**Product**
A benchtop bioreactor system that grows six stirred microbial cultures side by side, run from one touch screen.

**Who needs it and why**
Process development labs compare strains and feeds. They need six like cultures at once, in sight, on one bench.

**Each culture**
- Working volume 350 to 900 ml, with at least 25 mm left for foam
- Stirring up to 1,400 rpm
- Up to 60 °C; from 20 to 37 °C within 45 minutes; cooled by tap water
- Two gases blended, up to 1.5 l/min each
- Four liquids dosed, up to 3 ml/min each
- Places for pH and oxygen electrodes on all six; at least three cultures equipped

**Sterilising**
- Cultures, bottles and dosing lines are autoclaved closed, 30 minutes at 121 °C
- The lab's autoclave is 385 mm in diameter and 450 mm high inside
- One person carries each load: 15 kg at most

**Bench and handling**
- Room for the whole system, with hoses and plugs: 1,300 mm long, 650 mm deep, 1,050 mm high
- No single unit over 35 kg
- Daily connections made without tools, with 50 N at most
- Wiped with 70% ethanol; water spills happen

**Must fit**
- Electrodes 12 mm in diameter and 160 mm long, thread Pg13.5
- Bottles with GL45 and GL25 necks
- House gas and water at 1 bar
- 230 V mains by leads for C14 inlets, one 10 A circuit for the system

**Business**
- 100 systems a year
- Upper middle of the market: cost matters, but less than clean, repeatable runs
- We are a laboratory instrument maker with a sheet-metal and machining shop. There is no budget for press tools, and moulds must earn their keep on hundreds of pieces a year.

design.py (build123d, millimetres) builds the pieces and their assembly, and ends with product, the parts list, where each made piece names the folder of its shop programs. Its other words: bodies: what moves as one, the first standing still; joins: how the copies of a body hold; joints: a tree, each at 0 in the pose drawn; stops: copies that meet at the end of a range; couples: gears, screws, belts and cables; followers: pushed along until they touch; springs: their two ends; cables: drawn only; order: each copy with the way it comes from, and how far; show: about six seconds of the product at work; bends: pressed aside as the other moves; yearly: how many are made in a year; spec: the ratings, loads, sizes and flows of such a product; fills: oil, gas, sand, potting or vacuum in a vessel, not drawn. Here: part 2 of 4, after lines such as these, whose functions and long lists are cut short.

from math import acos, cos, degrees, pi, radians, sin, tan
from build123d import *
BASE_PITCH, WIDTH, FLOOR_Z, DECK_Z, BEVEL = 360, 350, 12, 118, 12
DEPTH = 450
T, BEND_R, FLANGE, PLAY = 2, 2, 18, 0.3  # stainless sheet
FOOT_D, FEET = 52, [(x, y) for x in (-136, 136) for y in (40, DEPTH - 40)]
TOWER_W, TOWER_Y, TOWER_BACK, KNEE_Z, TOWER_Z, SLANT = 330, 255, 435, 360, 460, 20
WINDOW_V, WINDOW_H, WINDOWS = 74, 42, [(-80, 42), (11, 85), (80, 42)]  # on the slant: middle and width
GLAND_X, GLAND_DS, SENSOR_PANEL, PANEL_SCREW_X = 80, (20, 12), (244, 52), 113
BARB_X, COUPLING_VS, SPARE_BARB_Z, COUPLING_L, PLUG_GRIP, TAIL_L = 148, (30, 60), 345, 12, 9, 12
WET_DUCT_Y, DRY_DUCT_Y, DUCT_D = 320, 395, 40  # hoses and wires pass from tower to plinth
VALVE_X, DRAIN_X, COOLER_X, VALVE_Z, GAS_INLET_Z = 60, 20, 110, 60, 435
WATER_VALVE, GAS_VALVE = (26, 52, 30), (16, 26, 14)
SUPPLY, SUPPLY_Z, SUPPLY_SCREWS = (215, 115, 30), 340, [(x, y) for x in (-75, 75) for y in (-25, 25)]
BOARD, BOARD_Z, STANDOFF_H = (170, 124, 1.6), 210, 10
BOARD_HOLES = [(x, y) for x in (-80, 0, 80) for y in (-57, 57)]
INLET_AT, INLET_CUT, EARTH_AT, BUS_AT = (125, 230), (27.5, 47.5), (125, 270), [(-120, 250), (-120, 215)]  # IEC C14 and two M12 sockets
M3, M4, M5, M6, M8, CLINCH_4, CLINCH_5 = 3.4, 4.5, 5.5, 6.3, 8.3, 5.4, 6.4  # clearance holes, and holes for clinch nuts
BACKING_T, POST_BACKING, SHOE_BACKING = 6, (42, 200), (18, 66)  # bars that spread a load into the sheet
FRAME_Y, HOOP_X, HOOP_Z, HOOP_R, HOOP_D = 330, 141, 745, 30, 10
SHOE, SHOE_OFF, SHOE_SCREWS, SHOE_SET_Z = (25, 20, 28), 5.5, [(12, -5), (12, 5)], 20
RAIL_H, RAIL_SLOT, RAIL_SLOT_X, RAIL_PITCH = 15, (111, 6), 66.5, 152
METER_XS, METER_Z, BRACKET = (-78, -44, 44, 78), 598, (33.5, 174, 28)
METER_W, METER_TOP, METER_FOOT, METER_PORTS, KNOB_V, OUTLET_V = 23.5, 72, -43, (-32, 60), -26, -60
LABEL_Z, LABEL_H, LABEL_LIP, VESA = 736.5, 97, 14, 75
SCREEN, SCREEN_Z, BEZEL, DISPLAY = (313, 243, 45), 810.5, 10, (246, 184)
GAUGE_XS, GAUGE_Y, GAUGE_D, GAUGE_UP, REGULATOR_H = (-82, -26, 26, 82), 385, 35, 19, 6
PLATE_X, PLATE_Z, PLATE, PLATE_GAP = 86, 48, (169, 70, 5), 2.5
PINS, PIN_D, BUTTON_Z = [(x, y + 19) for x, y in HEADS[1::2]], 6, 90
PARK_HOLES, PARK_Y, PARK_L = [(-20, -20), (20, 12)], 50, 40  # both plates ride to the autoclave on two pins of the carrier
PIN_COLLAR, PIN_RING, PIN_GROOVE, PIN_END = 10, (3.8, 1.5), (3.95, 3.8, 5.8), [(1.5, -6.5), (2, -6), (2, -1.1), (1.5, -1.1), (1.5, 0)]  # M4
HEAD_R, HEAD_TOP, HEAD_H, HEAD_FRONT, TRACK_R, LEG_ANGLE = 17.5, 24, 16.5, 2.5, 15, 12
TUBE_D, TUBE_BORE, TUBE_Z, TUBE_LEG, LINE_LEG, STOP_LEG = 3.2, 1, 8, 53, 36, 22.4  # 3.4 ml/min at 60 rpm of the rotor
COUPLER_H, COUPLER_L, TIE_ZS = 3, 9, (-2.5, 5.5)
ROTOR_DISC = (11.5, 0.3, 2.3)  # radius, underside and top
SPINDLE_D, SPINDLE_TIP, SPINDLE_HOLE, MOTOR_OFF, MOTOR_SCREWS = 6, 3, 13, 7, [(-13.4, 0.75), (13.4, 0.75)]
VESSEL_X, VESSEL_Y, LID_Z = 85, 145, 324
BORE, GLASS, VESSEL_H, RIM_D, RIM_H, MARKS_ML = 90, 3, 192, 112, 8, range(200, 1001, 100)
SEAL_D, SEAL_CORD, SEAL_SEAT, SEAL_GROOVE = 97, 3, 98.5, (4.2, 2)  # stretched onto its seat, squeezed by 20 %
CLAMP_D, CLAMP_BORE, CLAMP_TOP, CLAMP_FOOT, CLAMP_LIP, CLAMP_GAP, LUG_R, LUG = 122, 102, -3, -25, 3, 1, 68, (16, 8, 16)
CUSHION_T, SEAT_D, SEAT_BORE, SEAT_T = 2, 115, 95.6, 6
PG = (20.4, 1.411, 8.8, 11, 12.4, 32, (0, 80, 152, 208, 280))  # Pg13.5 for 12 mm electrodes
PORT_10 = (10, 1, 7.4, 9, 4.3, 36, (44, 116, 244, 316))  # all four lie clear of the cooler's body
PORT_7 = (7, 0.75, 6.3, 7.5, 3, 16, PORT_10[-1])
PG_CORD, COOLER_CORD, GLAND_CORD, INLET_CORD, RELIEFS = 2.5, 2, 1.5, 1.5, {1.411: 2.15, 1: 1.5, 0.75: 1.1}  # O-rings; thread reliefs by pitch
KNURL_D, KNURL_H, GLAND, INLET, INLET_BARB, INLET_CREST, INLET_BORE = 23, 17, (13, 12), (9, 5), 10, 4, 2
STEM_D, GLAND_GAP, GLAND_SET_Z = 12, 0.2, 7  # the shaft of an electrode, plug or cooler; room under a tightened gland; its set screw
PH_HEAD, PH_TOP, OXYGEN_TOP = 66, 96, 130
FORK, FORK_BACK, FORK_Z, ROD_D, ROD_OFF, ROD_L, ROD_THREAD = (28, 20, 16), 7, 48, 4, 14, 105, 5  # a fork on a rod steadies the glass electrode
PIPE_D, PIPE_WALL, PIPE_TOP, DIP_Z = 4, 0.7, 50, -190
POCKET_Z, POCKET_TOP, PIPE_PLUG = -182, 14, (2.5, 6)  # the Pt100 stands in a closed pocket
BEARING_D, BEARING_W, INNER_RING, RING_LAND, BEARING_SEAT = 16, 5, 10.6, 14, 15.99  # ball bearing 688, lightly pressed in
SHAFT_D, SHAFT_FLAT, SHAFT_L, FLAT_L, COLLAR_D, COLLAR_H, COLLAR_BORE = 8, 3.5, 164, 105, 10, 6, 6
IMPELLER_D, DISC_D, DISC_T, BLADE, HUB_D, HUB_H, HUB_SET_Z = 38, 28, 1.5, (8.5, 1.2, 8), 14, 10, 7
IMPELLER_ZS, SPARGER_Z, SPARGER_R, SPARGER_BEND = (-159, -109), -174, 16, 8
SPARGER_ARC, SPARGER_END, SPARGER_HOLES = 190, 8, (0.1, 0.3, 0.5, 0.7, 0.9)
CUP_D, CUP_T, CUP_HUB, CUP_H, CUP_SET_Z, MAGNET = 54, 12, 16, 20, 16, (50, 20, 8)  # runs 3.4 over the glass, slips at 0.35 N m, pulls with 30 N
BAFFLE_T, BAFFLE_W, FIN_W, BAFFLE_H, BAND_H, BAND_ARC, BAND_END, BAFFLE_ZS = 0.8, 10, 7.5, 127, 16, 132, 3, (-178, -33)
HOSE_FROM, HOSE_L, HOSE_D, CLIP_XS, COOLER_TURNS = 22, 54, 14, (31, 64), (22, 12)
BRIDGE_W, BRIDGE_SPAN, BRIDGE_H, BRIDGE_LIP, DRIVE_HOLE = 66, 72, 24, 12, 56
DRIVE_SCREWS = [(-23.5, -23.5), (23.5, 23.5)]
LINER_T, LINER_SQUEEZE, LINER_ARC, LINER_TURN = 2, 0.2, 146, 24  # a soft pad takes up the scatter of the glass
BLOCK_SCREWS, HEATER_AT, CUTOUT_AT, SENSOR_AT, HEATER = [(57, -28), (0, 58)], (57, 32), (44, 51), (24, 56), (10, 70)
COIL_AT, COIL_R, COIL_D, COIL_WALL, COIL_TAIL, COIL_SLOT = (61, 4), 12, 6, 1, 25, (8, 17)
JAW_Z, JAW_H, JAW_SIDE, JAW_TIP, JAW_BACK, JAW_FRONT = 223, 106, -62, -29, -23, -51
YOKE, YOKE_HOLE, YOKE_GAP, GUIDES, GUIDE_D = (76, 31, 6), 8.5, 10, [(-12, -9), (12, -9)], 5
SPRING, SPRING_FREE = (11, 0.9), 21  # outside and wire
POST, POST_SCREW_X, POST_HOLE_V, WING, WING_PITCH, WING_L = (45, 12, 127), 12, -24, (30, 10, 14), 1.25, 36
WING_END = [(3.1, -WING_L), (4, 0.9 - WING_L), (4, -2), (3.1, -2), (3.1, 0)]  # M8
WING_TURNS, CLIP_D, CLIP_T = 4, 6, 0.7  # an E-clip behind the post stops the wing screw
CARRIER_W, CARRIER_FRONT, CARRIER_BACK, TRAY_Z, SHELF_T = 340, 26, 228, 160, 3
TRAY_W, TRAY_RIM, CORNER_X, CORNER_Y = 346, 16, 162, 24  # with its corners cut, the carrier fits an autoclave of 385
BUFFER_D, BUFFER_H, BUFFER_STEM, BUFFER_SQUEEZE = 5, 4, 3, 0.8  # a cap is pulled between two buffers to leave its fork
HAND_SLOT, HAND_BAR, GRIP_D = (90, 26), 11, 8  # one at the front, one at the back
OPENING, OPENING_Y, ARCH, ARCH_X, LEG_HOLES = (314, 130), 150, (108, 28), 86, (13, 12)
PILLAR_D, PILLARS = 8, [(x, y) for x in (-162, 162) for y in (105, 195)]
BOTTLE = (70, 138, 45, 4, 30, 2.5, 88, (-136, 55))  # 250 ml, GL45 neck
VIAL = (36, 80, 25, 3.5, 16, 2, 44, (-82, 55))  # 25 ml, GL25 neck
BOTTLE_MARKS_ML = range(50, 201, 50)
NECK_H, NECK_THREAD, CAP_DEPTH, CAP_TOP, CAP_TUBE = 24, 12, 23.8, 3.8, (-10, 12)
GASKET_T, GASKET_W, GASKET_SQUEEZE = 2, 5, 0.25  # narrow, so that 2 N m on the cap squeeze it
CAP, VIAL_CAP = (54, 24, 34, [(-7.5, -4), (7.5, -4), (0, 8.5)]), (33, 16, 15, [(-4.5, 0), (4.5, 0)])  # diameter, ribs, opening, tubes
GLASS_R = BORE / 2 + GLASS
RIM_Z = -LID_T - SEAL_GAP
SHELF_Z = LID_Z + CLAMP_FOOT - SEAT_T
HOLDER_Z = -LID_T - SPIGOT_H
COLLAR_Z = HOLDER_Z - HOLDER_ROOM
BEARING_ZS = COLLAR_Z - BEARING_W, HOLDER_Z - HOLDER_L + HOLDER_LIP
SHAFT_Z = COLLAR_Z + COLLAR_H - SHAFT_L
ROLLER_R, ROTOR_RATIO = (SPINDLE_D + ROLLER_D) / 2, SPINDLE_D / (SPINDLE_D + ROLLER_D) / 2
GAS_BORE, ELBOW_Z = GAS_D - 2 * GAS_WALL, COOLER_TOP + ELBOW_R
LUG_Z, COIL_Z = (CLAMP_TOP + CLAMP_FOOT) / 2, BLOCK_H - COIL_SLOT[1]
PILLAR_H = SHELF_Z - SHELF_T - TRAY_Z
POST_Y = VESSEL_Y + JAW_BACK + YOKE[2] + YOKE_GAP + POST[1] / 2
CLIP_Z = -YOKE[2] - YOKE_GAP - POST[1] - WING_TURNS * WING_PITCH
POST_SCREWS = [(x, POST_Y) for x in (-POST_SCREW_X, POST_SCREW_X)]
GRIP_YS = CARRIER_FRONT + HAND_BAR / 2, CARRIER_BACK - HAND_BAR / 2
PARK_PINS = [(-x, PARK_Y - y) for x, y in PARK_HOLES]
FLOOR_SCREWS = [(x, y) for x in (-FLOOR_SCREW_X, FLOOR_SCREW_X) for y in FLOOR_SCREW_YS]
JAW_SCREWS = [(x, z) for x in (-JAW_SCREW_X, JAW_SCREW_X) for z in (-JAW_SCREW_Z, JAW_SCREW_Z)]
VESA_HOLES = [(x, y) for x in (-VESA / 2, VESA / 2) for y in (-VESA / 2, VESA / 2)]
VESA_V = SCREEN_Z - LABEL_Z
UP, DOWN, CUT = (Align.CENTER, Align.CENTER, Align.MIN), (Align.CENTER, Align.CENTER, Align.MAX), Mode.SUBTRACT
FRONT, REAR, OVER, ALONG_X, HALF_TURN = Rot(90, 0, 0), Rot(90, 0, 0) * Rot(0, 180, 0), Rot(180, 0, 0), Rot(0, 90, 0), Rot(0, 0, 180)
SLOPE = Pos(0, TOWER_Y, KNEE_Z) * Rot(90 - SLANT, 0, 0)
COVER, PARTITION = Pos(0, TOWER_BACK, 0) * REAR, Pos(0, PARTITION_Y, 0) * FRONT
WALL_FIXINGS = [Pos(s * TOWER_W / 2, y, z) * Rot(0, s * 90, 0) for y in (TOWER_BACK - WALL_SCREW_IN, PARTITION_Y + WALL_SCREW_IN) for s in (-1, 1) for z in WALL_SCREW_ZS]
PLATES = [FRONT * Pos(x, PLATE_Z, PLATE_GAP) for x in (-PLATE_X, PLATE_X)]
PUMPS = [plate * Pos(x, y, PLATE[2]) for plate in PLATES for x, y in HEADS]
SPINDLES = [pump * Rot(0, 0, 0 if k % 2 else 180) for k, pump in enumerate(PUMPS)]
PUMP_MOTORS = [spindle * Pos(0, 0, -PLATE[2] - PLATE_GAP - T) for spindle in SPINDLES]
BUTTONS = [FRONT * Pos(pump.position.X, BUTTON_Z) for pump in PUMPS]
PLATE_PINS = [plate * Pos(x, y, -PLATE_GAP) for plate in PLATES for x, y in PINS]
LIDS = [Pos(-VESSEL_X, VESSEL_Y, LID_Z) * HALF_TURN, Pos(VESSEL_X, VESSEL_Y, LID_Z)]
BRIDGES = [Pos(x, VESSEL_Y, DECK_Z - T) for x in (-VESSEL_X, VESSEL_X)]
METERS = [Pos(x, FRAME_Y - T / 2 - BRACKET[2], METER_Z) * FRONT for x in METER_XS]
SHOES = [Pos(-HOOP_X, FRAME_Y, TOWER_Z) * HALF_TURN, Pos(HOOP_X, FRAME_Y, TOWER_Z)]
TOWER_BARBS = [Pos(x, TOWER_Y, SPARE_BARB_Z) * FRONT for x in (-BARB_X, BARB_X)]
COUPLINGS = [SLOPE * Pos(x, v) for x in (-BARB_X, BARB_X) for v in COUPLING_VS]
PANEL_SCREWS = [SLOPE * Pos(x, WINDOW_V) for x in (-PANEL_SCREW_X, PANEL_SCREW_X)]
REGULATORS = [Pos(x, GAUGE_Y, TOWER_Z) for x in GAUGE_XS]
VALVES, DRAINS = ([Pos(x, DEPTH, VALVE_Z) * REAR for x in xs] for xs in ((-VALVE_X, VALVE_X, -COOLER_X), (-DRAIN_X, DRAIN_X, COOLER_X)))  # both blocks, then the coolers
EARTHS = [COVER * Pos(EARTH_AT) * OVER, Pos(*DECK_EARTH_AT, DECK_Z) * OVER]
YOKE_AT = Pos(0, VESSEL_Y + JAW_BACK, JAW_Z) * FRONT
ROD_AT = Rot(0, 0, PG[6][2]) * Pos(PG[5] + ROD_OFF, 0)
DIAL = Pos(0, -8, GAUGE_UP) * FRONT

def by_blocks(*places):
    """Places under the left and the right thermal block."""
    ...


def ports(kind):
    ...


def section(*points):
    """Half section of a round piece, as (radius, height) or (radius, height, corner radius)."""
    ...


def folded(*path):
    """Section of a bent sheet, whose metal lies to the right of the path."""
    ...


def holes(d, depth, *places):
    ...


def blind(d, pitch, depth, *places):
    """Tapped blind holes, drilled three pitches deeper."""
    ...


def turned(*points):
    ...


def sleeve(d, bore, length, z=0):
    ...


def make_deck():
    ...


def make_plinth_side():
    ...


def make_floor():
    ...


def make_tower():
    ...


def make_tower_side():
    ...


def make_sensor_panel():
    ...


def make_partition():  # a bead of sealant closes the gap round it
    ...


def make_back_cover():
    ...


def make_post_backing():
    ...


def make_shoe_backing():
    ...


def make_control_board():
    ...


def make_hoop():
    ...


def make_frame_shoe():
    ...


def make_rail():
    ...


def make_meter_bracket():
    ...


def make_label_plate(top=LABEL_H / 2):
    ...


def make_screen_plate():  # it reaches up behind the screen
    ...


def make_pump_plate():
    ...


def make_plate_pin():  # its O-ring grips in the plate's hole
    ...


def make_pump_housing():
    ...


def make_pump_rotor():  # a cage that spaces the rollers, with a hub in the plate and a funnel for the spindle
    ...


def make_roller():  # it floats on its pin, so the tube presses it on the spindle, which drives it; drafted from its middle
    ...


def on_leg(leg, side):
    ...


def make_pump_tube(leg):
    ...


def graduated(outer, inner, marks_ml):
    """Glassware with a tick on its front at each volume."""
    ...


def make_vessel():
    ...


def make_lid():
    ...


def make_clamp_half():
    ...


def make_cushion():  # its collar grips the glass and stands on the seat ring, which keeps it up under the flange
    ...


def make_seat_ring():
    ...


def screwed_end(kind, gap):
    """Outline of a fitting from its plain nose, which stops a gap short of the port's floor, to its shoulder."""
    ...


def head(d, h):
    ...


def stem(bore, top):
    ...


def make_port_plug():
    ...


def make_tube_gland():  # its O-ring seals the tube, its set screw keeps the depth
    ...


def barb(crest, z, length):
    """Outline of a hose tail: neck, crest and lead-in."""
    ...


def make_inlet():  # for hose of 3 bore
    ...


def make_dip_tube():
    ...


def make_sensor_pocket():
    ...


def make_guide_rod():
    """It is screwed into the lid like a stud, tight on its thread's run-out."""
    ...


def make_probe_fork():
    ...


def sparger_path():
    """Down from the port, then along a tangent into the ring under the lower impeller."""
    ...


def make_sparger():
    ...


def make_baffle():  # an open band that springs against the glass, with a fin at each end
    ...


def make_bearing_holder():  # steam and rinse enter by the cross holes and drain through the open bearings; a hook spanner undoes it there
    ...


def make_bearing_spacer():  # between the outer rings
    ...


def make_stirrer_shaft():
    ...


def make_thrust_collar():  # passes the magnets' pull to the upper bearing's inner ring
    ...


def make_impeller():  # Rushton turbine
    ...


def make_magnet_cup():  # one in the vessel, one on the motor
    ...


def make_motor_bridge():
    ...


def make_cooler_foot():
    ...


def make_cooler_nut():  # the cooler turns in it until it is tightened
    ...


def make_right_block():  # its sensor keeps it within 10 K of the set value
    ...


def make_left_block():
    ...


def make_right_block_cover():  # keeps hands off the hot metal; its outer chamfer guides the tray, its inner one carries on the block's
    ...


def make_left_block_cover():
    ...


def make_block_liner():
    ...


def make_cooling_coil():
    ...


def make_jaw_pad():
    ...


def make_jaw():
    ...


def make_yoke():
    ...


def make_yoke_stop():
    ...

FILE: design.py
def make_clamp_post():
    face = Pos(0, -POST[1] / 2, JAW_Z - DECK_Z) * FRONT
    with BuildPart() as post:
        Box(*POST, align=UP)
        holes(8, POST[1], face, *[face * Pos(x, POST_HOLE_V) for x in (-POST_SCREW_X, POST_SCREW_X)])
        holes(GUIDE_D + 0.2, POST[1], *[face * Pos(at) for at in GUIDES])
        blind(5, 0.8, 10, *[Pos(x, 0) * OVER for x in (-POST_SCREW_X, POST_SCREW_X)])
    return post.part


def make_yoke_spring():
    return sleeve(SPRING[0], SPRING[0] - 2 * SPRING[1], YOKE_GAP)


def wing_blank():
    return turned((0, -WING_L), *WING_END, (WING[0] / 2, 0), (WING[0] / 2, WING[2]), (0, WING[2]))


def make_wing_screw():
    with BuildPart() as screw:
        add(wing_blank())
        add(sleeve(10, CLIP_D, CLIP_T + 0.05, CLIP_Z - CLIP_T - 0.05), mode=CUT)
        with GridLocations(WING[1] + WING[0], 0, 2, 1):
            Box(WING[0], WING[0], WING[2], align=UP, mode=CUT)
    return screw.part


# ---- Carrier and bottles
def carrier_outline(x, inset=0):
    """The plan of tray and shelf, with its corners cut back."""
    front, back = CARRIER_FRONT, CARRIER_BACK
    right = [(CORNER_X, front + inset), (x, front + CORNER_Y), (x, back - CORNER_Y), (CORNER_X, back - inset)]
    return right + [(-u, v) for u, v in right[::-1]]


def make_carrier_tray():  # one folded sheet
    flat, r = TRAY_W / 2 - BEND_R - T, BEND_R + T
    with BuildPart() as tray:
        extrude(Plane.YZ * folded((CARRIER_FRONT, DECK_Z), (CARRIER_FRONT, TRAY_Z), (CARRIER_BACK, TRAY_Z), (CARRIER_BACK, DECK_Z)), flat, both=True)
        with BuildSketch():
            Polygon(*carrier_outline(flat, r + 2 * T), align=None)
            with Locations((0, CARRIER_BACK / 2)):
                Rectangle(2 * CORNER_X, CARRIER_BACK)
        extrude(amount=TRAY_Z, mode=Mode.INTERSECT)
        with BuildSketch(Plane.XZ.offset(-CARRIER_FRONT - CORNER_Y)):  # a rim stiffens each end
            with Locations((flat, TRAY_Z - r)):
                Circle(r)
                Circle(BEND_R, mode=CUT)
                Rectangle(r, r, align=Align.MIN, mode=Mode.INTERSECT)
            with Locations((TRAY_W / 2, TRAY_Z - r)):
                Rectangle(T, TRAY_RIM - r, align=Align.MAX)
            mirror(about=Plane.YZ)
        extrude(amount=CARRIER_FRONT + 2 * CORNER_Y - CARRIER_BACK)
        with BuildSketch(Plane.XY.offset(TRAY_Z)), Locations((0, OPENING_Y)):
            RectangleRounded(*OPENING, 8)
        extrude(amount=-T, mode=CUT)
        with BuildSketch(Plane.XZ), Locations((-ARCH_X, DECK_Z), (ARCH_X, DECK_Z)):
            RectangleRounded(ARCH[0], 2 * ARCH[1], 6)
        extrude(amount=-CARRIER_BACK, mode=CUT)
        holes(M4, T, *[(x, y, TRAY_Z) for x, y in PILLARS])
        holes(M3, T, *[Pos(x, CARRIER_FRONT, DECK_Z + LEG_HOLES[1]) * FRONT for x in (-LEG_HOLES[0], LEG_HOLES[0])])
        holes(PIN_D + 0.1, T, *[(x, y, TRAY_Z) for x, y in PARK_PINS])
    return tray.part


def buffers():
    """Places on both sides of each cap, just in front of its widest point."""
    for cap, kind in ((CAP, BOTTLE), (VIAL_CAP, VIAL)):
        (x, y), reach = kind[-1], (cap[0] + BUFFER_D) / 2
        aside = reach - BUFFER_SQUEEZE
        yield from ((fork + side * aside, y - reach * sin(acos(aside / reach))) for fork in (x, -x) for side in (-1, 1))


def make_carrier_shelf():
    with BuildPart() as shelf:
        with BuildSketch() as plan:
            Polygon(*carrier_outline(CARRIER_W / 2), align=None)
            for kind in (BOTTLE, VIAL):  # forks for the bottles' necks
                (x, y), w = kind[-1], kind[2] + 1
                with Locations((x, y - 30.5), (-x, y - 30.5)):
                    SlotCenterToCenter(60, w, rotation=90, mode=CUT)
            fillet(plan.vertices().filter_by(lambda corner: corner.Y < CARRIER_FRONT + 1 or abs(corner.X) >= CORNER_X), 1.5)
            with Locations((0, (CARRIER_FRONT + CARRIER_BACK) / 2)), GridLocations(0, CARRIER_BACK - CARRIER_FRONT - 2 * HAND_BAR - HAND_SLOT[1], 1, 2):
                SlotOverall(*HAND_SLOT, mode=CUT)
        extrude(amount=-SHELF_T)
        holes(2 * GLASS_R + 4, SHELF_T, (-VESSEL_X, VESSEL_Y), (VESSEL_X, VESSEL_Y))
        holes(M4, SHELF_T, *PILLARS)
        holes(BUFFER_STEM, SHELF_T, *buffers())
    return shelf.part


def make_grip():  # rounds the shelf's edge under the fingers
    with BuildPart() as grip:
        Cylinder(GRIP_D / 2, HAND_SLOT[0])
    return grip.part


def make_pillar():
    with BuildPart() as pillar:
        Cylinder(PILLAR_D / 2, PILLAR_H, align=UP)
        blind(4, 0.7, 8, OVER, Pos(0, 0, PILLAR_H))
    return pillar.part


def bottle_lines(kind):
    d, h, thread, _, bore, wall, shoulder, _ = kind
    return ([(0, -h), (d / 2, -h, d / 9), (d / 2, shoulder - h, d / 3), (thread / 2, -NECK_H - 4, 5), (thread / 2, 0)],
            [(0, wall - h), (d / 2 - wall, wall - h, d / 9 - wall), (d / 2 - wall, shoulder - h - 0.5, d / 3 - wall), (bore / 2, -NECK_H - 2, 8), (bore / 2, 0)])


def make_bottle():
    return graduated(*bottle_lines(BOTTLE), BOTTLE_MARKS_ML)


def make_sample_bottle():
    return graduated(*bottle_lines(VIAL), ())


def make_bottle_cap(cap=CAP, kind=BOTTLE):  # open-topped; it clamps a disc and a gasket on the rim
    (d, ribs, opening, _), thread, top = cap, kind[2] / 2, CAP_DEPTH + CAP_TOP
    with BuildPart() as piece:
        revolve(section((thread, 0), (d / 2, 0), (d / 2 - 0.4, top, 1), (opening / 2 + 0.1, top), (opening / 2, CAP_DEPTH), (thread, CAP_DEPTH, 1)))
        with Locations((0, 0, 4)), PolarLocations(d / 2 + 1, ribs):
            Cone(2, 2.5, top, align=UP, mode=CUT)
    return piece.part


def make_sample_cap():
    return make_bottle_cap(VIAL_CAP, VIAL)


def make_bottle_disc(cap=CAP, kind=BOTTLE):
    with BuildPart() as disc:
        Cylinder(kind[2] / 2 - 2, T, align=DOWN)
        holes(PIPE_D + 0.1, T, *cap[3])
    return disc.part


def make_sample_disc():
    return make_bottle_disc(VIAL_CAP, VIAL)


def make_bottle_gasket(kind=BOTTLE):  # it stays in the cap by its rim
    return sleeve(kind[2] + 0.4, kind[2] - 2 * GASKET_W, GASKET_T)


def make_sample_gasket():
    return make_bottle_gasket(VIAL)


def make_cap_tube():
    return sleeve(PIPE_D, PIPE_D - 2 * PIPE_WALL, CAP_TUBE[1] - CAP_TUBE[0], CAP_TUBE[0])


# ---- Bought parts
def make_screw(d, length, style="button"):
    with BuildPart() as screw:
        Cylinder(d / 2, length, align=DOWN)
        top = {"button": 0.55 * d, "cap": d, "set": 0}[style]
        if top:
            Cylinder((0.95 if style == "button" else 0.85) * d, top, align=UP)
            fillet(screw.edges().sort_by(Axis.Z)[-1], 0.8 * top if style == "button" else 0.4)
        with BuildSketch(Plane.XY.offset(top)):
            RegularPolygon({"button": 0.32, "cap": 0.4, "set": 0.25}[style] * d, 6, major_radius=False)
        extrude(amount=-0.35 * d, mode=CUT)
    return screw.part


def make_nut(d, flats, height):
    with BuildPart() as nut:
        with BuildSketch():
            RegularPolygon(flats / 2, 6, major_radius=False)
            Circle(d / 2, mode=CUT)
        extrude(amount=height)
    return nut.part


def make_clinch_nut(d, shank, body):
    return turned((d / 2, -0.9), (shank / 2, -0.9), (shank / 2, 0), (body / 2, 0), (body / 2, 2), (d / 2, 2))


def make_grommet():
    r = DUCT_D / 2
    return turned((r - 4, -T - 2, 1.5), (r + 5, -T - 2), (r + 5, -T), (r, -T), (r, 0), (r + 5, 0), (r + 5, 2), (r - 4, 2, 1.5))


def make_buffer():
    r = BUFFER_STEM / 2
    return turned((0, -SHELF_T - 1.5), (r - 0.5, -SHELF_T - 1.5), (r + 0.5, -SHELF_T), (r, -SHELF_T), (r, 0), (BUFFER_D / 2, 0), (BUFFER_D / 2, BUFFER_H, 0.8), (0, BUFFER_H))


def make_e_clip():
    with BuildPart() as clip:
        add(sleeve(12, CLIP_D, CLIP_T))
        with Locations((0, -6)):
            Box(5.3, 12, 2, mode=CUT)
    return clip.part


def make_o_ring(bore, cord):
    return Torus((bore + cord) / 2, cord / 2)


def make_foot():
    r = FOOT_D / 2
    return turned((0, -FLOOR_Z), (r, -FLOOR_Z, 1), (r, 5 - FLOOR_Z, 2), (r - 7, 0), (2.5, 0), (2.5, 6), (0, 6))


def make_bulkhead_barb(hose):
    bore, crest = hose / 3, 1.2 * hose
    with BuildPart() as fitting:
        add(make_nut(2 * bore, 12, 5))
        revolve(section((bore, -17), *[(r, -z) for r, z in barb(crest, 6, 11)[::-1]], (4, -6), (4, 0), (4.5, 0), (4.5, 5), *barb(crest, 5, 12), (bore, 17)))
    return fitting.part


def make_cable_gland(d):
    return turned((d / 2 - 3.5, -8), (d / 2, -8), (d / 2, 0), (d / 2 + 2, 0), (d / 2 + 2, 18), (d / 2, 22), (d / 2 - 3.5, 22))


def tail(hose, z, way=1):
    """A barb that stands on the height z."""
    return turned((hose / 3, z), *[(r, z + way * v) for r, v in barb(1.2 * hose, 0, TAIL_L)], (hose / 3, z + way * TAIL_L))


def make_coupling():
    with BuildPart() as coupling:
        add(make_nut(12, 15, 4))
        revolve(section((2, -10), (6, -10), (6, 4), (8, 4), (8, COUPLING_L, 1), (3.05, COUPLING_L), (3.05, 2), (2, 2)))
        add(tail(6, -10, -1))
    return coupling.part


def make_coupling_plug():
    return sleeve(6, 4, COUPLING_L - 2, 2) + sleeve(12, 4, PLUG_GRIP, COUPLING_L) + tail(6, COUPLING_L + PLUG_GRIP)


def make_coil_union():
    return turned((2, -6), (6, -6), (6, 10), (COIL_D / 2, 10), (COIL_D / 2, 0), (2, 0)) + tail(6, -6, -1)


def make_relief_valve():
    end = screwed_end(PG, 0.8 * PG_CORD)
    return turned(*stem(0, end[0][1]), *end, *head(KNURL_D, 10), (7, 10), (7, 24, 1), (0, 24))


def make_gas_mixer():
    with BuildPart() as mixer:
        revolve(section((0, -18), (2, -18), (2, -10), (5, -10, 1), (5, 5, 1), (0, 5)))
        with Locations(MIXER_ARMS):
            Cylinder(2, 18, align=UP)
    return mixer.part


def make_pump_motor():  # 37 mm gear motor
    with BuildPart() as motor:
        with Locations((0, -MOTOR_OFF)):
            Cylinder(18.5, 26.5, align=DOWN)
            Cylinder(17.25, 57.3, align=DOWN)
        with Locations((-11, -MOTOR_OFF, -57.3), (11, -MOTOR_OFF, -57.3)):
            Box(0.5, 3, 6, align=DOWN)
        Cylinder(6, 6, align=UP)
        holes(SPINDLE_D + 0.06, 12, (0, 0, 6))
        holes(3, 4, *MOTOR_SCREWS)
    return motor.part


def make_pump_spindle():  # round, with a tapered nose that spreads the rollers at any angle
    r, tip, end = SPINDLE_D / 2, SPINDLE_TIP / 2, T + PLATE_GAP + PLATE[2] + HEAD_H - 0.2
    return turned((0, -5.9), (r, -5.9), (r, end - 6), (tip, end - 2.8), (tip, end - 1.2), (tip - 0.7, end), (0, end))


def make_d_shaft(d, flat, start, end, flat_length):
    with BuildPart() as shaft:
        revolve(section((0, start), (d / 2, start), (d / 2, end - 0.5), (d / 2 - 0.5, end), (0, end)))
        with Locations((0, flat + 1, end)):
            Box(d, 2, flat_length, align=DOWN, mode=CUT)
    return shaft.part


def make_stirrer_motor():
    with BuildPart() as motor:
        with BuildSketch():
            RectangleRounded(57, 57, 5)
        extrude(amount=-4)
        Cylinder(26, 45, align=DOWN)
        holes(SHAFT_D + 0.06, 20, (0, 0))
        holes(M4, 4, *DRIVE_SCREWS)
    return motor.part


def make_meter_body():
    with BuildPart() as body:
        for low, high in ((METER_FOOT, METER_FOOT + 25), (METER_TOP - 18, METER_TOP)):
            with Locations((0, (low + high) / 2)):
                Box(METER_W, high - low, 22, align=UP)
        with Locations((0, (METER_FOOT + METER_TOP) / 2)):
            Box(8, METER_TOP - METER_FOOT, 2, align=UP)
        with Locations([(0, v) for v in METER_PORTS]):
            add(turned((1.3, -18), (2.4, -18), (2.4, -8), (4, -8), (4, 0), (1.3, 0)))
        holes(6, 12, (0, KNOB_V, 22))
    return body.part


def make_meter_glass():
    low, high = METER_FOOT + 25, METER_TOP - 18
    with BuildPart() as glass:
        with BuildSketch(Plane.XZ.offset(-low)):
            with Locations((0, 11)):
                Rectangle(METER_W - 2, 18)
            with Locations((0, 14)):
                Rectangle(METER_W - 6, 13, mode=CUT)
            with Locations((0, 12)):
                Circle(5)
                Circle(2, mode=CUT)
        extrude(amount=low - high)
        with Locations((0, (low + high) / 2, 17)), GridLocations(0, 7, 1, 9):
            Box(6, 0.6, 1.2, mode=CUT)
    return glass.part


def make_gauge_case():
    with BuildPart() as case:
        revolve(section((0, -8), (4.865, -8), (4.865, 0), (6, 0), (6, 4), (0, 4)))
        with Locations(DIAL):
            add(turned((0, -16), (GAUGE_D / 2, -16, 1), (GAUGE_D / 2, 3), (GAUGE_D / 2 - 1.2, 3), (GAUGE_D / 2 - 1.2, -0.5), (0, -0.5)))
    return case.part


def make_gauge_dial():
    with BuildPart() as dial:
        Cylinder(GAUGE_D / 2 - 1.2, 0.5, align=DOWN)
        with PolarLocations(13.5, 11, -45, 297):
            Box(3.5, 0.6, 1, mode=CUT)
        holes(1.2, 0.5, (0, 0))
    return dial.part


def make_gauge_pointer():
    with BuildPart() as pointer:
        with BuildSketch():
            Polygon((-14, 0), (7, -1.4), (7, 1.4), align=None)
            Circle(2.4)
        extrude(amount=1)
        Cylinder(0.6, 0.5, align=DOWN)
    return pointer.part


def make_regulator():
    with BuildPart() as regulator:
        with BuildSketch():
            RectangleRounded(35, 28, 4)
        extrude(amount=REGULATOR_H)
        revolve(section((0, -36), (8, -36), (8, -26), (9, -26), (9, -14), (10, -14), (10, 0), (0, 0)))
        holes(9.73, 10, (0, 0, REGULATOR_H))
    return regulator.part


def make_screen_case():
    with BuildPart() as case:
        with BuildSketch():
            RectangleRounded(*SCREEN[:2], 16)
        extrude(amount=SCREEN[2])
        fillet(case.edges().group_by(Axis.Z)[-1], 4)
        with BuildSketch(Plane.XY.offset(SCREEN[2])):
            RectangleRounded(SCREEN[0] - 2 * BEZEL, SCREEN[1] - 2 * BEZEL, 6)
        extrude(amount=-3, mode=CUT)
        holes(4, 8, *[Pos(x, y) * OVER for x, y in VESA_HOLES])
    return case.part


def make_screen_glass():
    with BuildPart() as glass:
        with BuildSketch():
            RectangleRounded(SCREEN[0] - 2 * BEZEL, SCREEN[1] - 2 * BEZEL, 6)
            Rectangle(*DISPLAY, mode=CUT)
        extrude(amount=3)
    return glass.part


def make_power_supply():
    with BuildPart() as supply:
        Box(*SUPPLY, align=DOWN)
        with Locations((SUPPLY[0] / 2, 0, -SUPPLY[2])):
            Box(30, 95, 30, mode=CUT)  # terminal ledge
        holes(4, 5, *SUPPLY_SCREWS)
    return supply.part


def make_mains_inlet():
    with BuildPart() as inlet:
        Box(31, 51.5, 3, align=UP)
        Box(INLET_CUT[0] - 0.6, INLET_CUT[1] - 0.6, 28, align=DOWN)
        with Locations((0, 0, -T)):
            Box(INLET_CUT[0] + 1.2, 10, 3, align=DOWN)
        with Locations((0, 14, 3)):
            Box(20, 12, 3, align=UP)
        with Locations((0, -13.5, 3)):
            Box(24, 16, 17, align=DOWN, mode=CUT)
    return inlet.part


def make_valve(size, hose):
    with BuildPart() as valve:
        with Locations((0, size[1] / 4 - 1, -T)):
            Box(*size, align=DOWN)
        add([sleeve(8, 2 * hose / 3, T + 7, -T), tail(hose, 7), tail(hose, -T - size[2], -1)])
    return valve.part


def make_probe(tip, body, top):
    """A 12 mm electrode with its Pg13.5 nut."""
    end = screwed_end(PG, 0.8 * PG_CORD)
    with BuildPart() as probe:
        revolve(section((0, tip), (6, tip, 5), (6, end[0][1]), *end, (9, 0), (9, 18), (body / 2, 18), (body / 2, top), (4, top), (4, top - 7), (0, top - 7)))
        add(make_nut(12, 20, 10))
    return probe.part


def make_filter(d, stub, bore):
    r = stub / 2
    return turned((bore / 2, -22), (r, -22), (r, -7), (d / 2, -3.5, 1), (d / 2, 3.5, 1), (r, 7), (r, 14), (bore / 2 + 0.7, 27), (bore / 2, 27))


def make_vent_filter():
    return turned((1, -10), (2.5, -10), (2.5, -4), (15, -2.5, 1), (15, 2.5, 1), (2.5, 4), (2.5, 9), (1, 9))


def make_coupler():
    return turned((0.3, -5), (0.5, -5), (0.8, -4), (0.65, -4), (0.65, 0), (3.5, 0), (3.5, COUPLER_H), (1.6, COUPLER_H), (1.6, COUPLER_L), (0.3, COUPLER_L))


def make_cable_tie():
    with BuildPart() as tie:
        add(sleeve(TUBE_D + 2, TUBE_D - 0.1, 2.5, -1.25))
        with Locations((0, -TUBE_D / 2 - 2)):
            Box(4, 3, 3.5)
    return tie.part


def make_hose_clip():
    with BuildPart() as clip:
        add(sleeve(HOSE_D + 1.6, HOSE_D - 0.4, 9, -4.5))
        with Locations((-HOSE_D / 2 - 4.5, 0)):
            Box(9, 10, 9)
        with Locations((-HOSE_D / 2 - 11, 0)):
            Cylinder(2, 12, rotation=(0, 90, 0))
    return clip.part


def make_pinch_clamp():
    with BuildPart() as clamp:
        with BuildSketch():
            RectangleRounded(22, 38, 8)
            RectangleRounded(18, 34, 6, mode=CUT)
            with GridLocations(13, 0, 2, 1):
                Rectangle(7, 4)
        extrude(amount=7, both=True)
        Cylinder(2, 38, rotation=(90, 0, 0), mode=CUT)
    return clamp.part


def make_display():
    return Box(*DISPLAY, 3, align=UP)


# ---- Places in the row of three bases
BASES = [Pos(k * BASE_PITCH, 0) for k in (-1, 0, 1)]
OUTER_BASES = [base for base in BASES if base.position.X]
COOLERS = [lid * Pos(PG[5], 0) * Rot(0, 0, turn) for lid, turn in zip(LIDS, COOLER_TURNS)]
ELBOWS = [cooler * Pos(0, 0, ELBOW_Z) * ALONG_X for cooler in COOLERS]
AXES = [Pos(x, VESSEL_Y) for x in (-VESSEL_X, VESSEL_X)]
PG_PORTS, GLAND_PORTS, INLET_PORTS = ([lid * port for lid in LIDS for port in ports(kind)] for kind in (PG, PORT_10, PORT_7))
PH_AT, OXYGEN_AT = PG_PORTS[2:4]
PROBE_HEADS = [PH_AT * Pos(0, 0, PH_TOP), OXYGEN_AT * Pos(0, 0, OXYGEN_TOP)]
PLUGS, RELIEF_VALVES = ([PG_PORTS[k] for k in ks] for ks in ((1, 7, 8, 9), (4, 6)))
PT100S, SPARGERS, DIP_TUBES, FOAM_PROBES = (GLAND_PORTS[k::4] for k in range(4))
CUPS = [p for lid, axis in zip(LIDS, AXES) for p in (lid * Pos(0, 0, SHAFT_Z - MAGNET[2]), axis * Pos(0, 0, DECK_Z - T - 1) * OVER)]
IMPELLERS = [lid * Pos(0, 0, z) for lid in LIDS for z in IMPELLER_ZS]
DRIVES = [bridge * Pos(0, 0, -BRIDGE_H) for bridge in BRIDGES]
CAP_AT, VIAL_CAP_AT = (Pos(*kind[-1], SHELF_Z) for kind in (BOTTLE, VIAL))
CAP_PORTS, VIAL_PORTS = ([at * Pos(x, y, CAP_DEPTH) for x, y in cap[3]] for at, cap in ((CAP_AT, CAP), (VIAL_CAP_AT, VIAL_CAP)))
BEARINGS = [lid * Pos(0, 0, z) for lid in LIDS for z in BEARING_ZS]
ROLLERS = [spindle * Rot(0, 0, angle) * Pos(0, ROLLER_R, ROTOR_DISC[2] + 0.1) for spindle in SPINDLES for angle in (0, 120, 240)]
UNIONS = [Pos(x, y + leg, DECK_Z - COIL_TAIL) for x, y in by_blocks(COIL_AT) for leg in (-COIL_R, COIL_R)]
JAWS = [AXES[0] * Pos(0, 0, JAW_Z) * Rot(0, 180, 0), AXES[1] * Pos(0, 0, JAW_Z)]
FLOOR_FIXINGS = [Pos(x, y, FLOOR_Z) * OVER for x, y in FLOOR_SCREWS]
BUS_SOCKETS = [COVER * Pos(at) for at in BUS_AT]
BRACKET_FIXINGS = [meter * Pos(0, s * RAIL_PITCH / 2, -BRACKET[2] - T) * OVER for meter in METERS for s in (-1, 1)]
DRIVE_FIXINGS = [drive * Pos(at) for drive in DRIVES for at in DRIVE_SCREWS]
BEHIND_SHEETS = Pos(0, 0, -2 * T) * OVER
COUPLERS = [pump * on_leg(LINE_LEG, s) for pump in PUMPS[::4] for s in (-1, 1)]
GAUGES = [p * Pos(0, 0, REGULATOR_H) for p in REGULATORS]
GLANDS = [SLOPE * Pos(x, WINDOW_V, -T) for x in (-GLAND_X, GLAND_X)]
GAS_INLETS = [COVER * Pos(-x, GAS_INLET_Z) for x in GAUGE_XS]
OUTLETS = [meter * Pos(0, OUTLET_V) for meter in METERS]
EARTH_STACK = [stud * Pos(0, 0, z) for stud in EARTHS for z in (T, T + 3.7)]  # the incoming earth lies alone under the first nut
BOARD_AT = COVER * Pos(0, BOARD_Z, -STANDOFF_H) * Rot(0, 180, 0)
SUPPLY_AT = COVER * Pos(0, SUPPLY_Z, -T)
LABEL_AT = Pos(0, FRAME_Y - HOOP_D / 2 - T, LABEL_Z) * FRONT
SCREEN_AT = LABEL_AT * Pos(0, VESA_V)
VENTS = [Pos(-139, 50, 384) * Rot(0, -12, 0), Pos(-72, 40, 384) * Rot(0, 25, 0), Pos(-117, 205, 440), Pos(117, 205, 440)]
MIXERS, MIXER_ARMS = [vent * Pos(0, 0, 36) for vent in VENTS[2:]], [Rot(0, angle, 0) for angle in (-25, 25)]
PINCH_AT = Pos(-108, 45, 412) * Rot(0, -35, 0) * FRONT
SPARGER_TIP = Location(Plane(sparger_path()[1] @ 1 + (sparger_path()[1] % 1) * SPARGER_END, z_dir=-(sparger_path()[1] % 1)))


def copies(piece, places, shift=Pos(), bases=BASES):
    return [base * place * shift * piece for base in bases for place in places]


if __name__ == "__main__":
    HERE, M4x8, set_screw, clinch_nut = [Pos()], make_screw(4, 8), make_screw(3, 4, "set"), make_clinch_nut(4, CLINCH_4, 7.9)
    water_barb, pipe_plug = make_bulkhead_barb(6), Cylinder(PIPE_PLUG[0] / 2, PIPE_PLUG[1], align=UP)
    assembly = Compound(children=[
        *copies(make_deck(), HERE),  # Deck
        *copies(make_plinth_side(), [Pos(-WIDTH / 2, DEPTH / 2) * HALF_TURN, Pos(WIDTH / 2, DEPTH / 2)]),  # Plinth side
        *copies(make_floor(), [Pos(0, 0, FLOOR_Z)]),  # Floor
        *copies(M4x8, FLOOR_FIXINGS),  # Floor screw
        *copies(clinch_nut, FLOOR_FIXINGS, BEHIND_SHEETS),  # Floor nut
        *copies(make_clinch_nut(5, CLINCH_5, 8.7), [Pos(x, y, FLOOR_Z + T) for x, y in FEET]),  # Foot nut
        *copies(make_grommet(), [Pos(0, y, DECK_Z) for y in (WET_DUCT_Y, DRY_DUCT_Y)]),  # Duct grommet
        *copies(make_foot(), [Pos(x, y, FLOOR_Z) for x, y in FEET]),  # Foot
        *copies(make_tower(), HERE),  # Tower
        *copies(make_tower_side(), [Location(Plane.YZ.offset(x)) for x in (-TOWER_W / 2, TOWER_W / 2 - T)]),  # Tower side
        *copies(make_sensor_panel(), [SLOPE * Pos(0, WINDOW_V, -T)]),  # Sensor panel
        *copies(M4x8, PANEL_SCREWS),  # Panel screw
        *copies(clinch_nut, PANEL_SCREWS, BEHIND_SHEETS),  # Panel nut
        *copies(make_cable_gland(GLAND_DS[0]), GLANDS[:1]),  # Probe gland
        *copies(make_nut(GLAND_DS[0], 26, 5), GLANDS[:1], Pos(0, 0, -T - 5)),  # Probe gland nut
        *copies(make_cable_gland(GLAND_DS[1]), GLANDS[1:]),  # Cable gland
        *copies(make_nut(GLAND_DS[1], 17, 4), GLANDS[1:], Pos(0, 0, -T - 4)),  # Gland nut
        *copies(water_barb, TOWER_BARBS),  # Tower barb
        *copies(make_coupling(), COUPLINGS),  # Water coupling
        *copies(make_coupling_plug(), COUPLINGS),  # Coupling plug
        *copies(make_nut(12, 18, 6), COUPLINGS, Pos(0, 0, -T - 6)),  # Coupling nut
        *copies(make_partition(), [PARTITION]),  # Partition
        *copies(make_back_cover(), [COVER]),  # Back cover
        *copies(M4x8, WALL_FIXINGS),  # Cover screw
        *copies(clinch_nut, WALL_FIXINGS, Pos(0, 0, -PLAY) * BEHIND_SHEETS),  # Cover nut
        *copies(make_valve(GAS_VALVE, 4), GAS_INLETS),  # Gas valve
        *copies(turned((0, -15), (8, -15), (8, 0), (10, 0), (10, 4), (6, 4), (6, -5), (0, -5)), BUS_SOCKETS),  # Bus socket
        *copies(make_nut(16, 19, 3), BUS_SOCKETS, Pos(0, 0, -T - 3)),  # Bus nut
        *copies(turned((0, -5), (6, -5), (6, 5), (10, 5), (10, 42), (6, 50), (0, 50)), BUS_SOCKETS)[:-1],  # Bus plug
        *copies(make_power_supply(), [SUPPLY_AT]),  # Power supply
        *copies(make_screw(4, 5), [COVER * Pos(x, SUPPLY_Z + y) for x, y in SUPPLY_SCREWS]),  # Supply screw
        *copies(make_mains_inlet(), [COVER * Pos(INLET_AT)]),  # Mains inlet
        *copies(Cylinder(2, 16, align=UP), EARTHS),  # Earth stud
        *copies(sleeve(8, 4.3, 0.5), EARTH_STACK),  # Earth washer
        *copies(make_nut(4, 7, 3.2), EARTH_STACK, Pos(0, 0, 0.5)),  # Earth nut
        *copies(sleeve(4.2, 3, STANDOFF_H), [BOARD_AT * Pos(x, y, -STANDOFF_H) for x, y in BOARD_HOLES]),  # Standoff
        *copies(make_control_board(), [BOARD_AT]),  # Control board
        *copies(make_screw(3, 6), [BOARD_AT * Pos(x, y, BOARD[2]) for x, y in BOARD_HOLES]),  # Board screw
        *copies(make_valve(WATER_VALVE, 6), VALVES),  # Water valve
        *copies(make_nut(8, 13, 4), VALVES + GAS_INLETS),  # Valve nut
        *copies(water_barb, DRAINS),  # Drain barb
        *copies(make_frame_shoe(), SHOES),  # Frame shoe
        *copies(make_shoe_backing(), SHOES, Pos(SHOE_SCREWS[0][0], 0, -T)),  # Shoe backing
        *copies(make_screw(4, 16), [shoe * Pos(x, y, -T - BACKING_T) * OVER for shoe in SHOES for x, y in SHOE_SCREWS]),  # Shoe screw
        *copies(make_screw(4, 5, "set"), SHOES, Pos(0, SHOE[1] / 2, SHOE_SET_Z) * REAR),  # Shoe set screw
        *copies(make_hoop(), [Pos(0, FRAME_Y)]),  # Hoop
        *copies(make_rail(), [Pos(0, FRAME_Y, METER_Z + s * RAIL_PITCH / 2) * FRONT for s in (-1, 1)]),  # Rail
        *copies(make_label_plate(), [LABEL_AT], bases=OUTER_BASES),  # Label plate
        LABEL_AT * make_screen_plate(),  # Screen plate-1
        SCREEN_AT * make_screen_case(),  # Screen case-1
        SCREEN_AT * Pos(0, 0, SCREEN[2] - 3) * make_screen_glass(),  # Screen glass-1
        SCREEN_AT * Pos(0, 0, SCREEN[2] - 3) * make_display(),  # Display-1
        *[SCREEN_AT * Pos(x, y, -T) * OVER * M4x8 for x, y in VESA_HOLES],  # Screen screw
        *copies(make_meter_bracket(), METERS),  # Meter bracket
        *copies(sleeve(12, 4.3, 1.6), BRACKET_FIXINGS),  # Bracket washer
        *copies(M4x8, BRACKET_FIXINGS, Pos(0, 0, 1.6)),  # Bracket screw
        *copies(clinch_nut, BRACKET_FIXINGS, BEHIND_SHEETS),  # Bracket nut
        *copies(make_meter_body(), METERS),  # Flow meter
        *copies(make_meter_glass(), METERS),  # Meter glass
        *copies(turned((0, -11), (2.97, -11), (2.97, 2), (8.5, 2), (8.5, 14, 1.5), (0, 14)), METERS, Pos(0, KNOB_V, 22)),  # Needle knob

        *copies(make_nut(8, 13, 4), [meter * Pos(0, v, -T - 4) for meter in METERS for v in METER_PORTS]),  # Meter nut
        *copies(make_bulkhead_barb(4), OUTLETS),  # Gas outlet
        *copies(make_nut(8, 13, 4), TOWER_BARBS + DRAINS + OUTLETS, Pos(0, 0, -T - 4)),  # Barb nut
        *copies(make_regulator(), REGULATORS),  # Regulator
        *copies(make_nut(20, 26, 5), REGULATORS, Pos(0, 0, -T - 5)),  # Regulator nut
        *copies(make_gauge_case(), GAUGES),  # Gauge
        *copies(make_gauge_dial(), GAUGES, DIAL),  # Gauge dial
        *copies(make_gauge_pointer(), GAUGES, DIAL * Rot(0, 0, 45)),  # Gauge pointer
        *copies(make_pump_motor(), PUMP_MOTORS),  # Pump motor
        *copies(make_pump_spindle(), PUMP_MOTORS),  # Pump spindle
        *copies(make_screw(3, 5), [motor * Pos(x, y, T) for motor in PUMP_MOTORS for x, y in MOTOR_SCREWS]),  # Motor screw
        *copies(turned((0, -10), (2.3, -10), (2.3, -6), (3, -6), (3, 0), (4, 0), (4, 2), (2, 2), (2, 4, 0.8), (0, 4)), BUTTONS),  # Prime button
        *copies(make_nut(6, 10, 3), BUTTONS, Pos(0, 0, -T - 3)),  # Button nut
        *copies(make_plate_pin(), PLATE_PINS),  # Plate pin
        *copies(make_nut(4, 7, 3.2), PLATE_PINS, Pos(0, 0, -T - 3.2)),  # Pin nut
        *copies(make_o_ring(*PIN_RING), PLATE_PINS, Pos(0, 0, sum(PIN_GROOVE[1:]) / 2)),  # Pin ring
        *copies(make_pump_plate(), PLATES),  # Pump plate
        *copies(make_pump_housing(), PUMPS),  # Pump housing
        *copies(make_pump_rotor(), SPINDLES),  # Pump rotor
        *copies(make_roller(), ROLLERS),  # Roller
        *copies(make_pump_tube(LINE_LEG), PUMPS[::4]),  # Acid tube
        *copies(make_coupler(), COUPLERS),  # Coupler
        *copies(make_cable_tie(), [coupler * Pos(0, 0, z) for coupler in COUPLERS for z in TIE_ZS]),  # Cable tie
        *copies(make_pump_tube(TUBE_LEG), PUMPS[1:4] + PUMPS[5:]),  # Pump tube
        *copies(make_motor_bridge(), BRIDGES),  # Motor bridge
        *copies(make_stirrer_motor(), DRIVES),  # Stirrer motor
        *copies(make_d_shaft(SHAFT_D, SHAFT_FLAT, -19.9, 17, 14), DRIVES, Rot(0, 0, -90)),  # Drive shaft
        *copies(make_screw(4, 12), DRIVE_FIXINGS, Pos(0, 0, -4) * OVER),  # Drive screw
        *copies(make_nut(4, 7, 5), DRIVE_FIXINGS, Pos(0, 0, T)),  # Drive nut
        *copies(make_left_block(), AXES[:1], Pos(0, 0, DECK_Z)),  # Left block
        *copies(make_right_block(), AXES[1:], Pos(0, 0, DECK_Z)),  # Right block
        *copies(make_left_block_cover(), AXES[:1], Pos(0, 0, DECK_Z)),  # Left block cover
        *copies(make_right_block_cover(), AXES[1:], Pos(0, 0, DECK_Z)),  # Right block cover
        *copies(make_block_liner(), [AXES[0] * Rot(0, 0, 180 - LINER_TURN), AXES[1] * Rot(0, 0, LINER_TURN)], Pos(0, 0, DECK_Z)),  # Block liner
        *copies(make_cooling_coil(), [Pos(x, y, DECK_Z) for x, y in by_blocks(COIL_AT)]),  # Cooling coil
        *copies(make_coil_union(), UNIONS),  # Coil union
        *copies(turned((0, -8), (2, -8), (2, 0), (4.98, 0), (4.98, HEATER[1]), (0, HEATER[1])), [Pos(x, y, DECK_Z) for x, y in by_blocks(HEATER_AT)]),  # Heater
        *copies(turned((0, -14), (8, -14), (8, 0), (2, 0), (2, 6), (0, 6)), [Pos(x, y, DECK_Z) for x, y in by_blocks(CUTOUT_AT)]),  # Thermal cut-out
        *copies(turned((0, -8), (4, -8), (4, 0), (2, 0), (2, 6), (0, 6)), [Pos(x, y, DECK_Z) for x, y in by_blocks(SENSOR_AT)]),  # Block sensor
        *copies(make_screw(5, 10), [Pos(x, y, DECK_Z - T) * OVER for x, y in by_blocks(*BLOCK_SCREWS)]),  # Block screw
        *copies(make_post_backing(), [Pos(0, POST_Y, DECK_Z - T)]),  # Post backing
        *copies(make_screw(5, 16), [Pos(x, y, DECK_Z - T - BACKING_T) * OVER for x, y in POST_SCREWS]),  # Post screw
        *copies(make_clamp_post(), [Pos(0, POST_Y, DECK_Z)]),  # Clamp post
        *copies(make_yoke(), [YOKE_AT]),  # Yoke
        *copies(make_yoke_stop(), [YOKE_AT * Pos(0, 0, -YOKE[2]) * OVER]),  # Yoke stop
        *copies(Cylinder(GUIDE_D / 2, 30, align=UP), [YOKE_AT * Pos(at) * OVER for at in GUIDES]),  # Guide pin
        *copies(make_jaw(), JAWS),  # Jaw
        *copies(make_jaw_pad(), JAWS),  # Jaw pad
        *copies(make_screw(4, 12), [YOKE_AT * Pos(x, y, -YOKE[2]) * OVER for x, y in JAW_SCREWS]),  # Jaw screw
        *copies(make_yoke_spring(), [YOKE_AT * Pos(0, 0, -YOKE[2]) * OVER]),  # Yoke spring
        *copies(make_wing_screw(), [YOKE_AT]),  # Wing screw
        *copies(make_e_clip(), [YOKE_AT * Pos(0, 0, CLIP_Z - CLIP_T)]),  # Wing clip
        *copies(make_carrier_tray(), HERE),  # Carrier tray
        *copies(make_pillar(), [Pos(x, y, TRAY_Z) for x, y in PILLARS]),  # Pillar
        *copies(make_carrier_shelf(), [Pos(0, 0, SHELF_Z)]),  # Carrier shelf
        *copies(make_grip(), [Pos(0, y, SHELF_Z - SHELF_T - GRIP_D / 2) * ALONG_X for y in GRIP_YS]),  # Grip
        *copies(Cylinder(PIN_D / 2, PARK_L, align=UP), [Pos(x, y, TRAY_Z - T) for x, y in PARK_PINS]),  # Park pin
        *copies(make_buffer(), [Pos(x, y, SHELF_Z) for x, y in buffers()]),  # Fork buffer
        *copies(M4x8, [Pos(x, y, TRAY_Z - T) * OVER for x, y in PILLARS] + [Pos(x, y, SHELF_Z) for x, y in PILLARS]),  # Pillar screw
        *copies(make_vessel(), AXES, Pos(0, 0, LID_Z + RIM_Z - VESSEL_H)),  # Vessel
        *copies(make_seat_ring(), LIDS, Pos(0, 0, CLAMP_FOOT - SEAT_T)),  # Seat ring
        *copies(make_cushion(), LIDS, Pos(0, 0, CLAMP_FOOT + CLAMP_LIP)),  # Cushion
        *copies(make_baffle(), [lid * Rot(0, 0, 45) * p for lid in LIDS for p in (Pos(0, 0, BAFFLE_ZS[0]), Pos(0, 0, BAFFLE_ZS[1]) * Rot(0, 180, 0))]),  # Baffle
        *copies(make_lid(), LIDS),  # Lid
        *copies(make_o_ring(SEAL_D, SEAL_CORD), LIDS, Pos(0, 0, RIM_Z + 0.4 * SEAL_CORD)),  # Lid seal
        *copies(make_clamp_half(), [lid * turn for lid in LIDS for turn in (Pos(), HALF_TURN)]),  # Clamp half
        *copies(make_screw(5, 30, "cap"), [lid * turn for lid in LIDS for turn in (Pos(), HALF_TURN)], Pos(-LUG_R, CLAMP_GAP + LUG[1], LUG_Z) * REAR),  # Clamp screw
        *copies(make_bearing_holder(), LIDS, Pos(0, 0, HOLDER_Z)),  # Bearing holder
        *copies(sleeve(BEARING_D, INNER_RING + 0.4, BEARING_W), BEARINGS),  # Bearing outer ring
        *copies(sleeve(INNER_RING, SHAFT_D, BEARING_W), BEARINGS),  # Bearing inner ring
        *copies(make_bearing_spacer(), BEARINGS[1::2], Pos(0, 0, BEARING_W)),  # Bearing spacer
        *copies(make_stirrer_shaft(), LIDS, Pos(0, 0, SHAFT_Z)),  # Stirrer shaft
        *copies(make_thrust_collar(), LIDS, Pos(0, 0, COLLAR_Z)),  # Thrust collar
        *copies(make_impeller(), IMPELLERS),  # Impeller
        *copies(set_screw, IMPELLERS, Pos(SHAFT_FLAT + 4, 0, HUB_SET_Z) * ALONG_X),  # Impeller screw
        *copies(make_magnet_cup(), CUPS),  # Magnet cup
        *copies(sleeve(*MAGNET), CUPS),  # Ring magnet
        *copies(set_screw, CUPS, Pos(SHAFT_FLAT + 4, 0, CUP_SET_Z) * ALONG_X),  # Cup screw
        *copies(make_o_ring(STEM_D, PG_CORD), PG_PORTS[1:5] + PG_PORTS[6:], Pos(0, 0, 0.4 * PG_CORD - PG[3])),  # Port seal
        *copies(make_port_plug(), PLUGS),  # Port plug
        *copies(make_relief_valve(), RELIEF_VALVES),  # Relief valve
        *copies(make_probe(-164, 12, PH_HEAD), [PH_AT]),  # pH probe
        *copies(turned((0, PH_HEAD), (10, PH_HEAD), (10, 80), (8.5, 80), (8.5, PH_TOP, 1), (4, PH_TOP), (4, PH_TOP - 7), (0, PH_TOP - 7)), [PH_AT]),  # pH head
        *copies(make_guide_rod(), [LIDS[0] * ROD_AT]),  # Guide rod
        *copies(make_probe_fork(), [PH_AT * Pos(0, 0, FORK_Z)]),  # Probe fork
        *copies(set_screw, [PH_AT * Pos(ROD_OFF + ROD_D / 2 + 4, 0, FORK_Z + FORK[2] / 2) * ALONG_X]),  # Fork screw
        *copies(make_probe(-164, 14, OXYGEN_TOP), [OXYGEN_AT]),  # Oxygen probe
        *copies(turned((0, -6), (4, -6), (4, 0), (6, 0), (6, 22), (4.5, 23), (3.5, 45), (0, 45)), PROBE_HEADS),  # Probe plug
        *copies(make_o_ring(PIPE_D - 0.2, GLAND_CORD), GLAND_PORTS, Pos(0, 0, 0.4 * GLAND_CORD - PORT_10[3])),  # Gland seal
        *copies(make_tube_gland(), GLAND_PORTS),  # Tube gland
        *copies(set_screw, GLAND_PORTS, Pos(PIPE_D / 2 + 4, 0, GLAND_SET_Z) * ALONG_X),  # Gland screw
        *copies(make_sensor_pocket(), PT100S),  # Sensor pocket
        *copies(pipe_plug, PT100S, Pos(0, 0, POCKET_Z)),  # Pocket plug
        *copies(turned((0, POCKET_Z + 7), (1.25, POCKET_Z + 7, 0.5), (1.25, POCKET_TOP), (4, POCKET_TOP), (4, 30), (0, 30)), PT100S),  # Temperature probe
        *copies(turned((0, -35), (1, -35), (1, -28), (2, -28), (2, GLAND[1]), (3.5, GLAND[1]), (3.5, 22), (1, 22), (1, 14), (0, 14)), FOAM_PROBES),  # Foam probe
        *copies(turned((0, 15), (1, 15), (1, 22), (3, 22), (3, 34, 1), (0, 34)), FOAM_PROBES),  # Foam plug
        *copies(make_sparger(), SPARGERS, Pos(-PORT_10[5], 0)),  # Sparger
        *copies(pipe_plug, SPARGERS, Pos(-PORT_10[5], 0) * SPARGER_TIP),  # Sparger plug
        *copies(make_dip_tube(), DIP_TUBES),  # Dip tube
        *copies(make_o_ring(3, INLET_CORD), INLET_PORTS, Pos(0, 0, 0.4 * INLET_CORD - PORT_7[3])),  # Inlet seal
        *copies(make_inlet(), INLET_PORTS),  # Inlet
        *copies(make_o_ring(STEM_D - 0.5, COOLER_CORD), COOLERS, Pos(0, 0, 0.4 * COOLER_CORD - PG[3])),  # Cooler seal
        *copies(make_cooler_nut(), COOLERS),  # Cooler nut
        *copies(make_cooler_foot(), COOLERS),  # Cooler foot
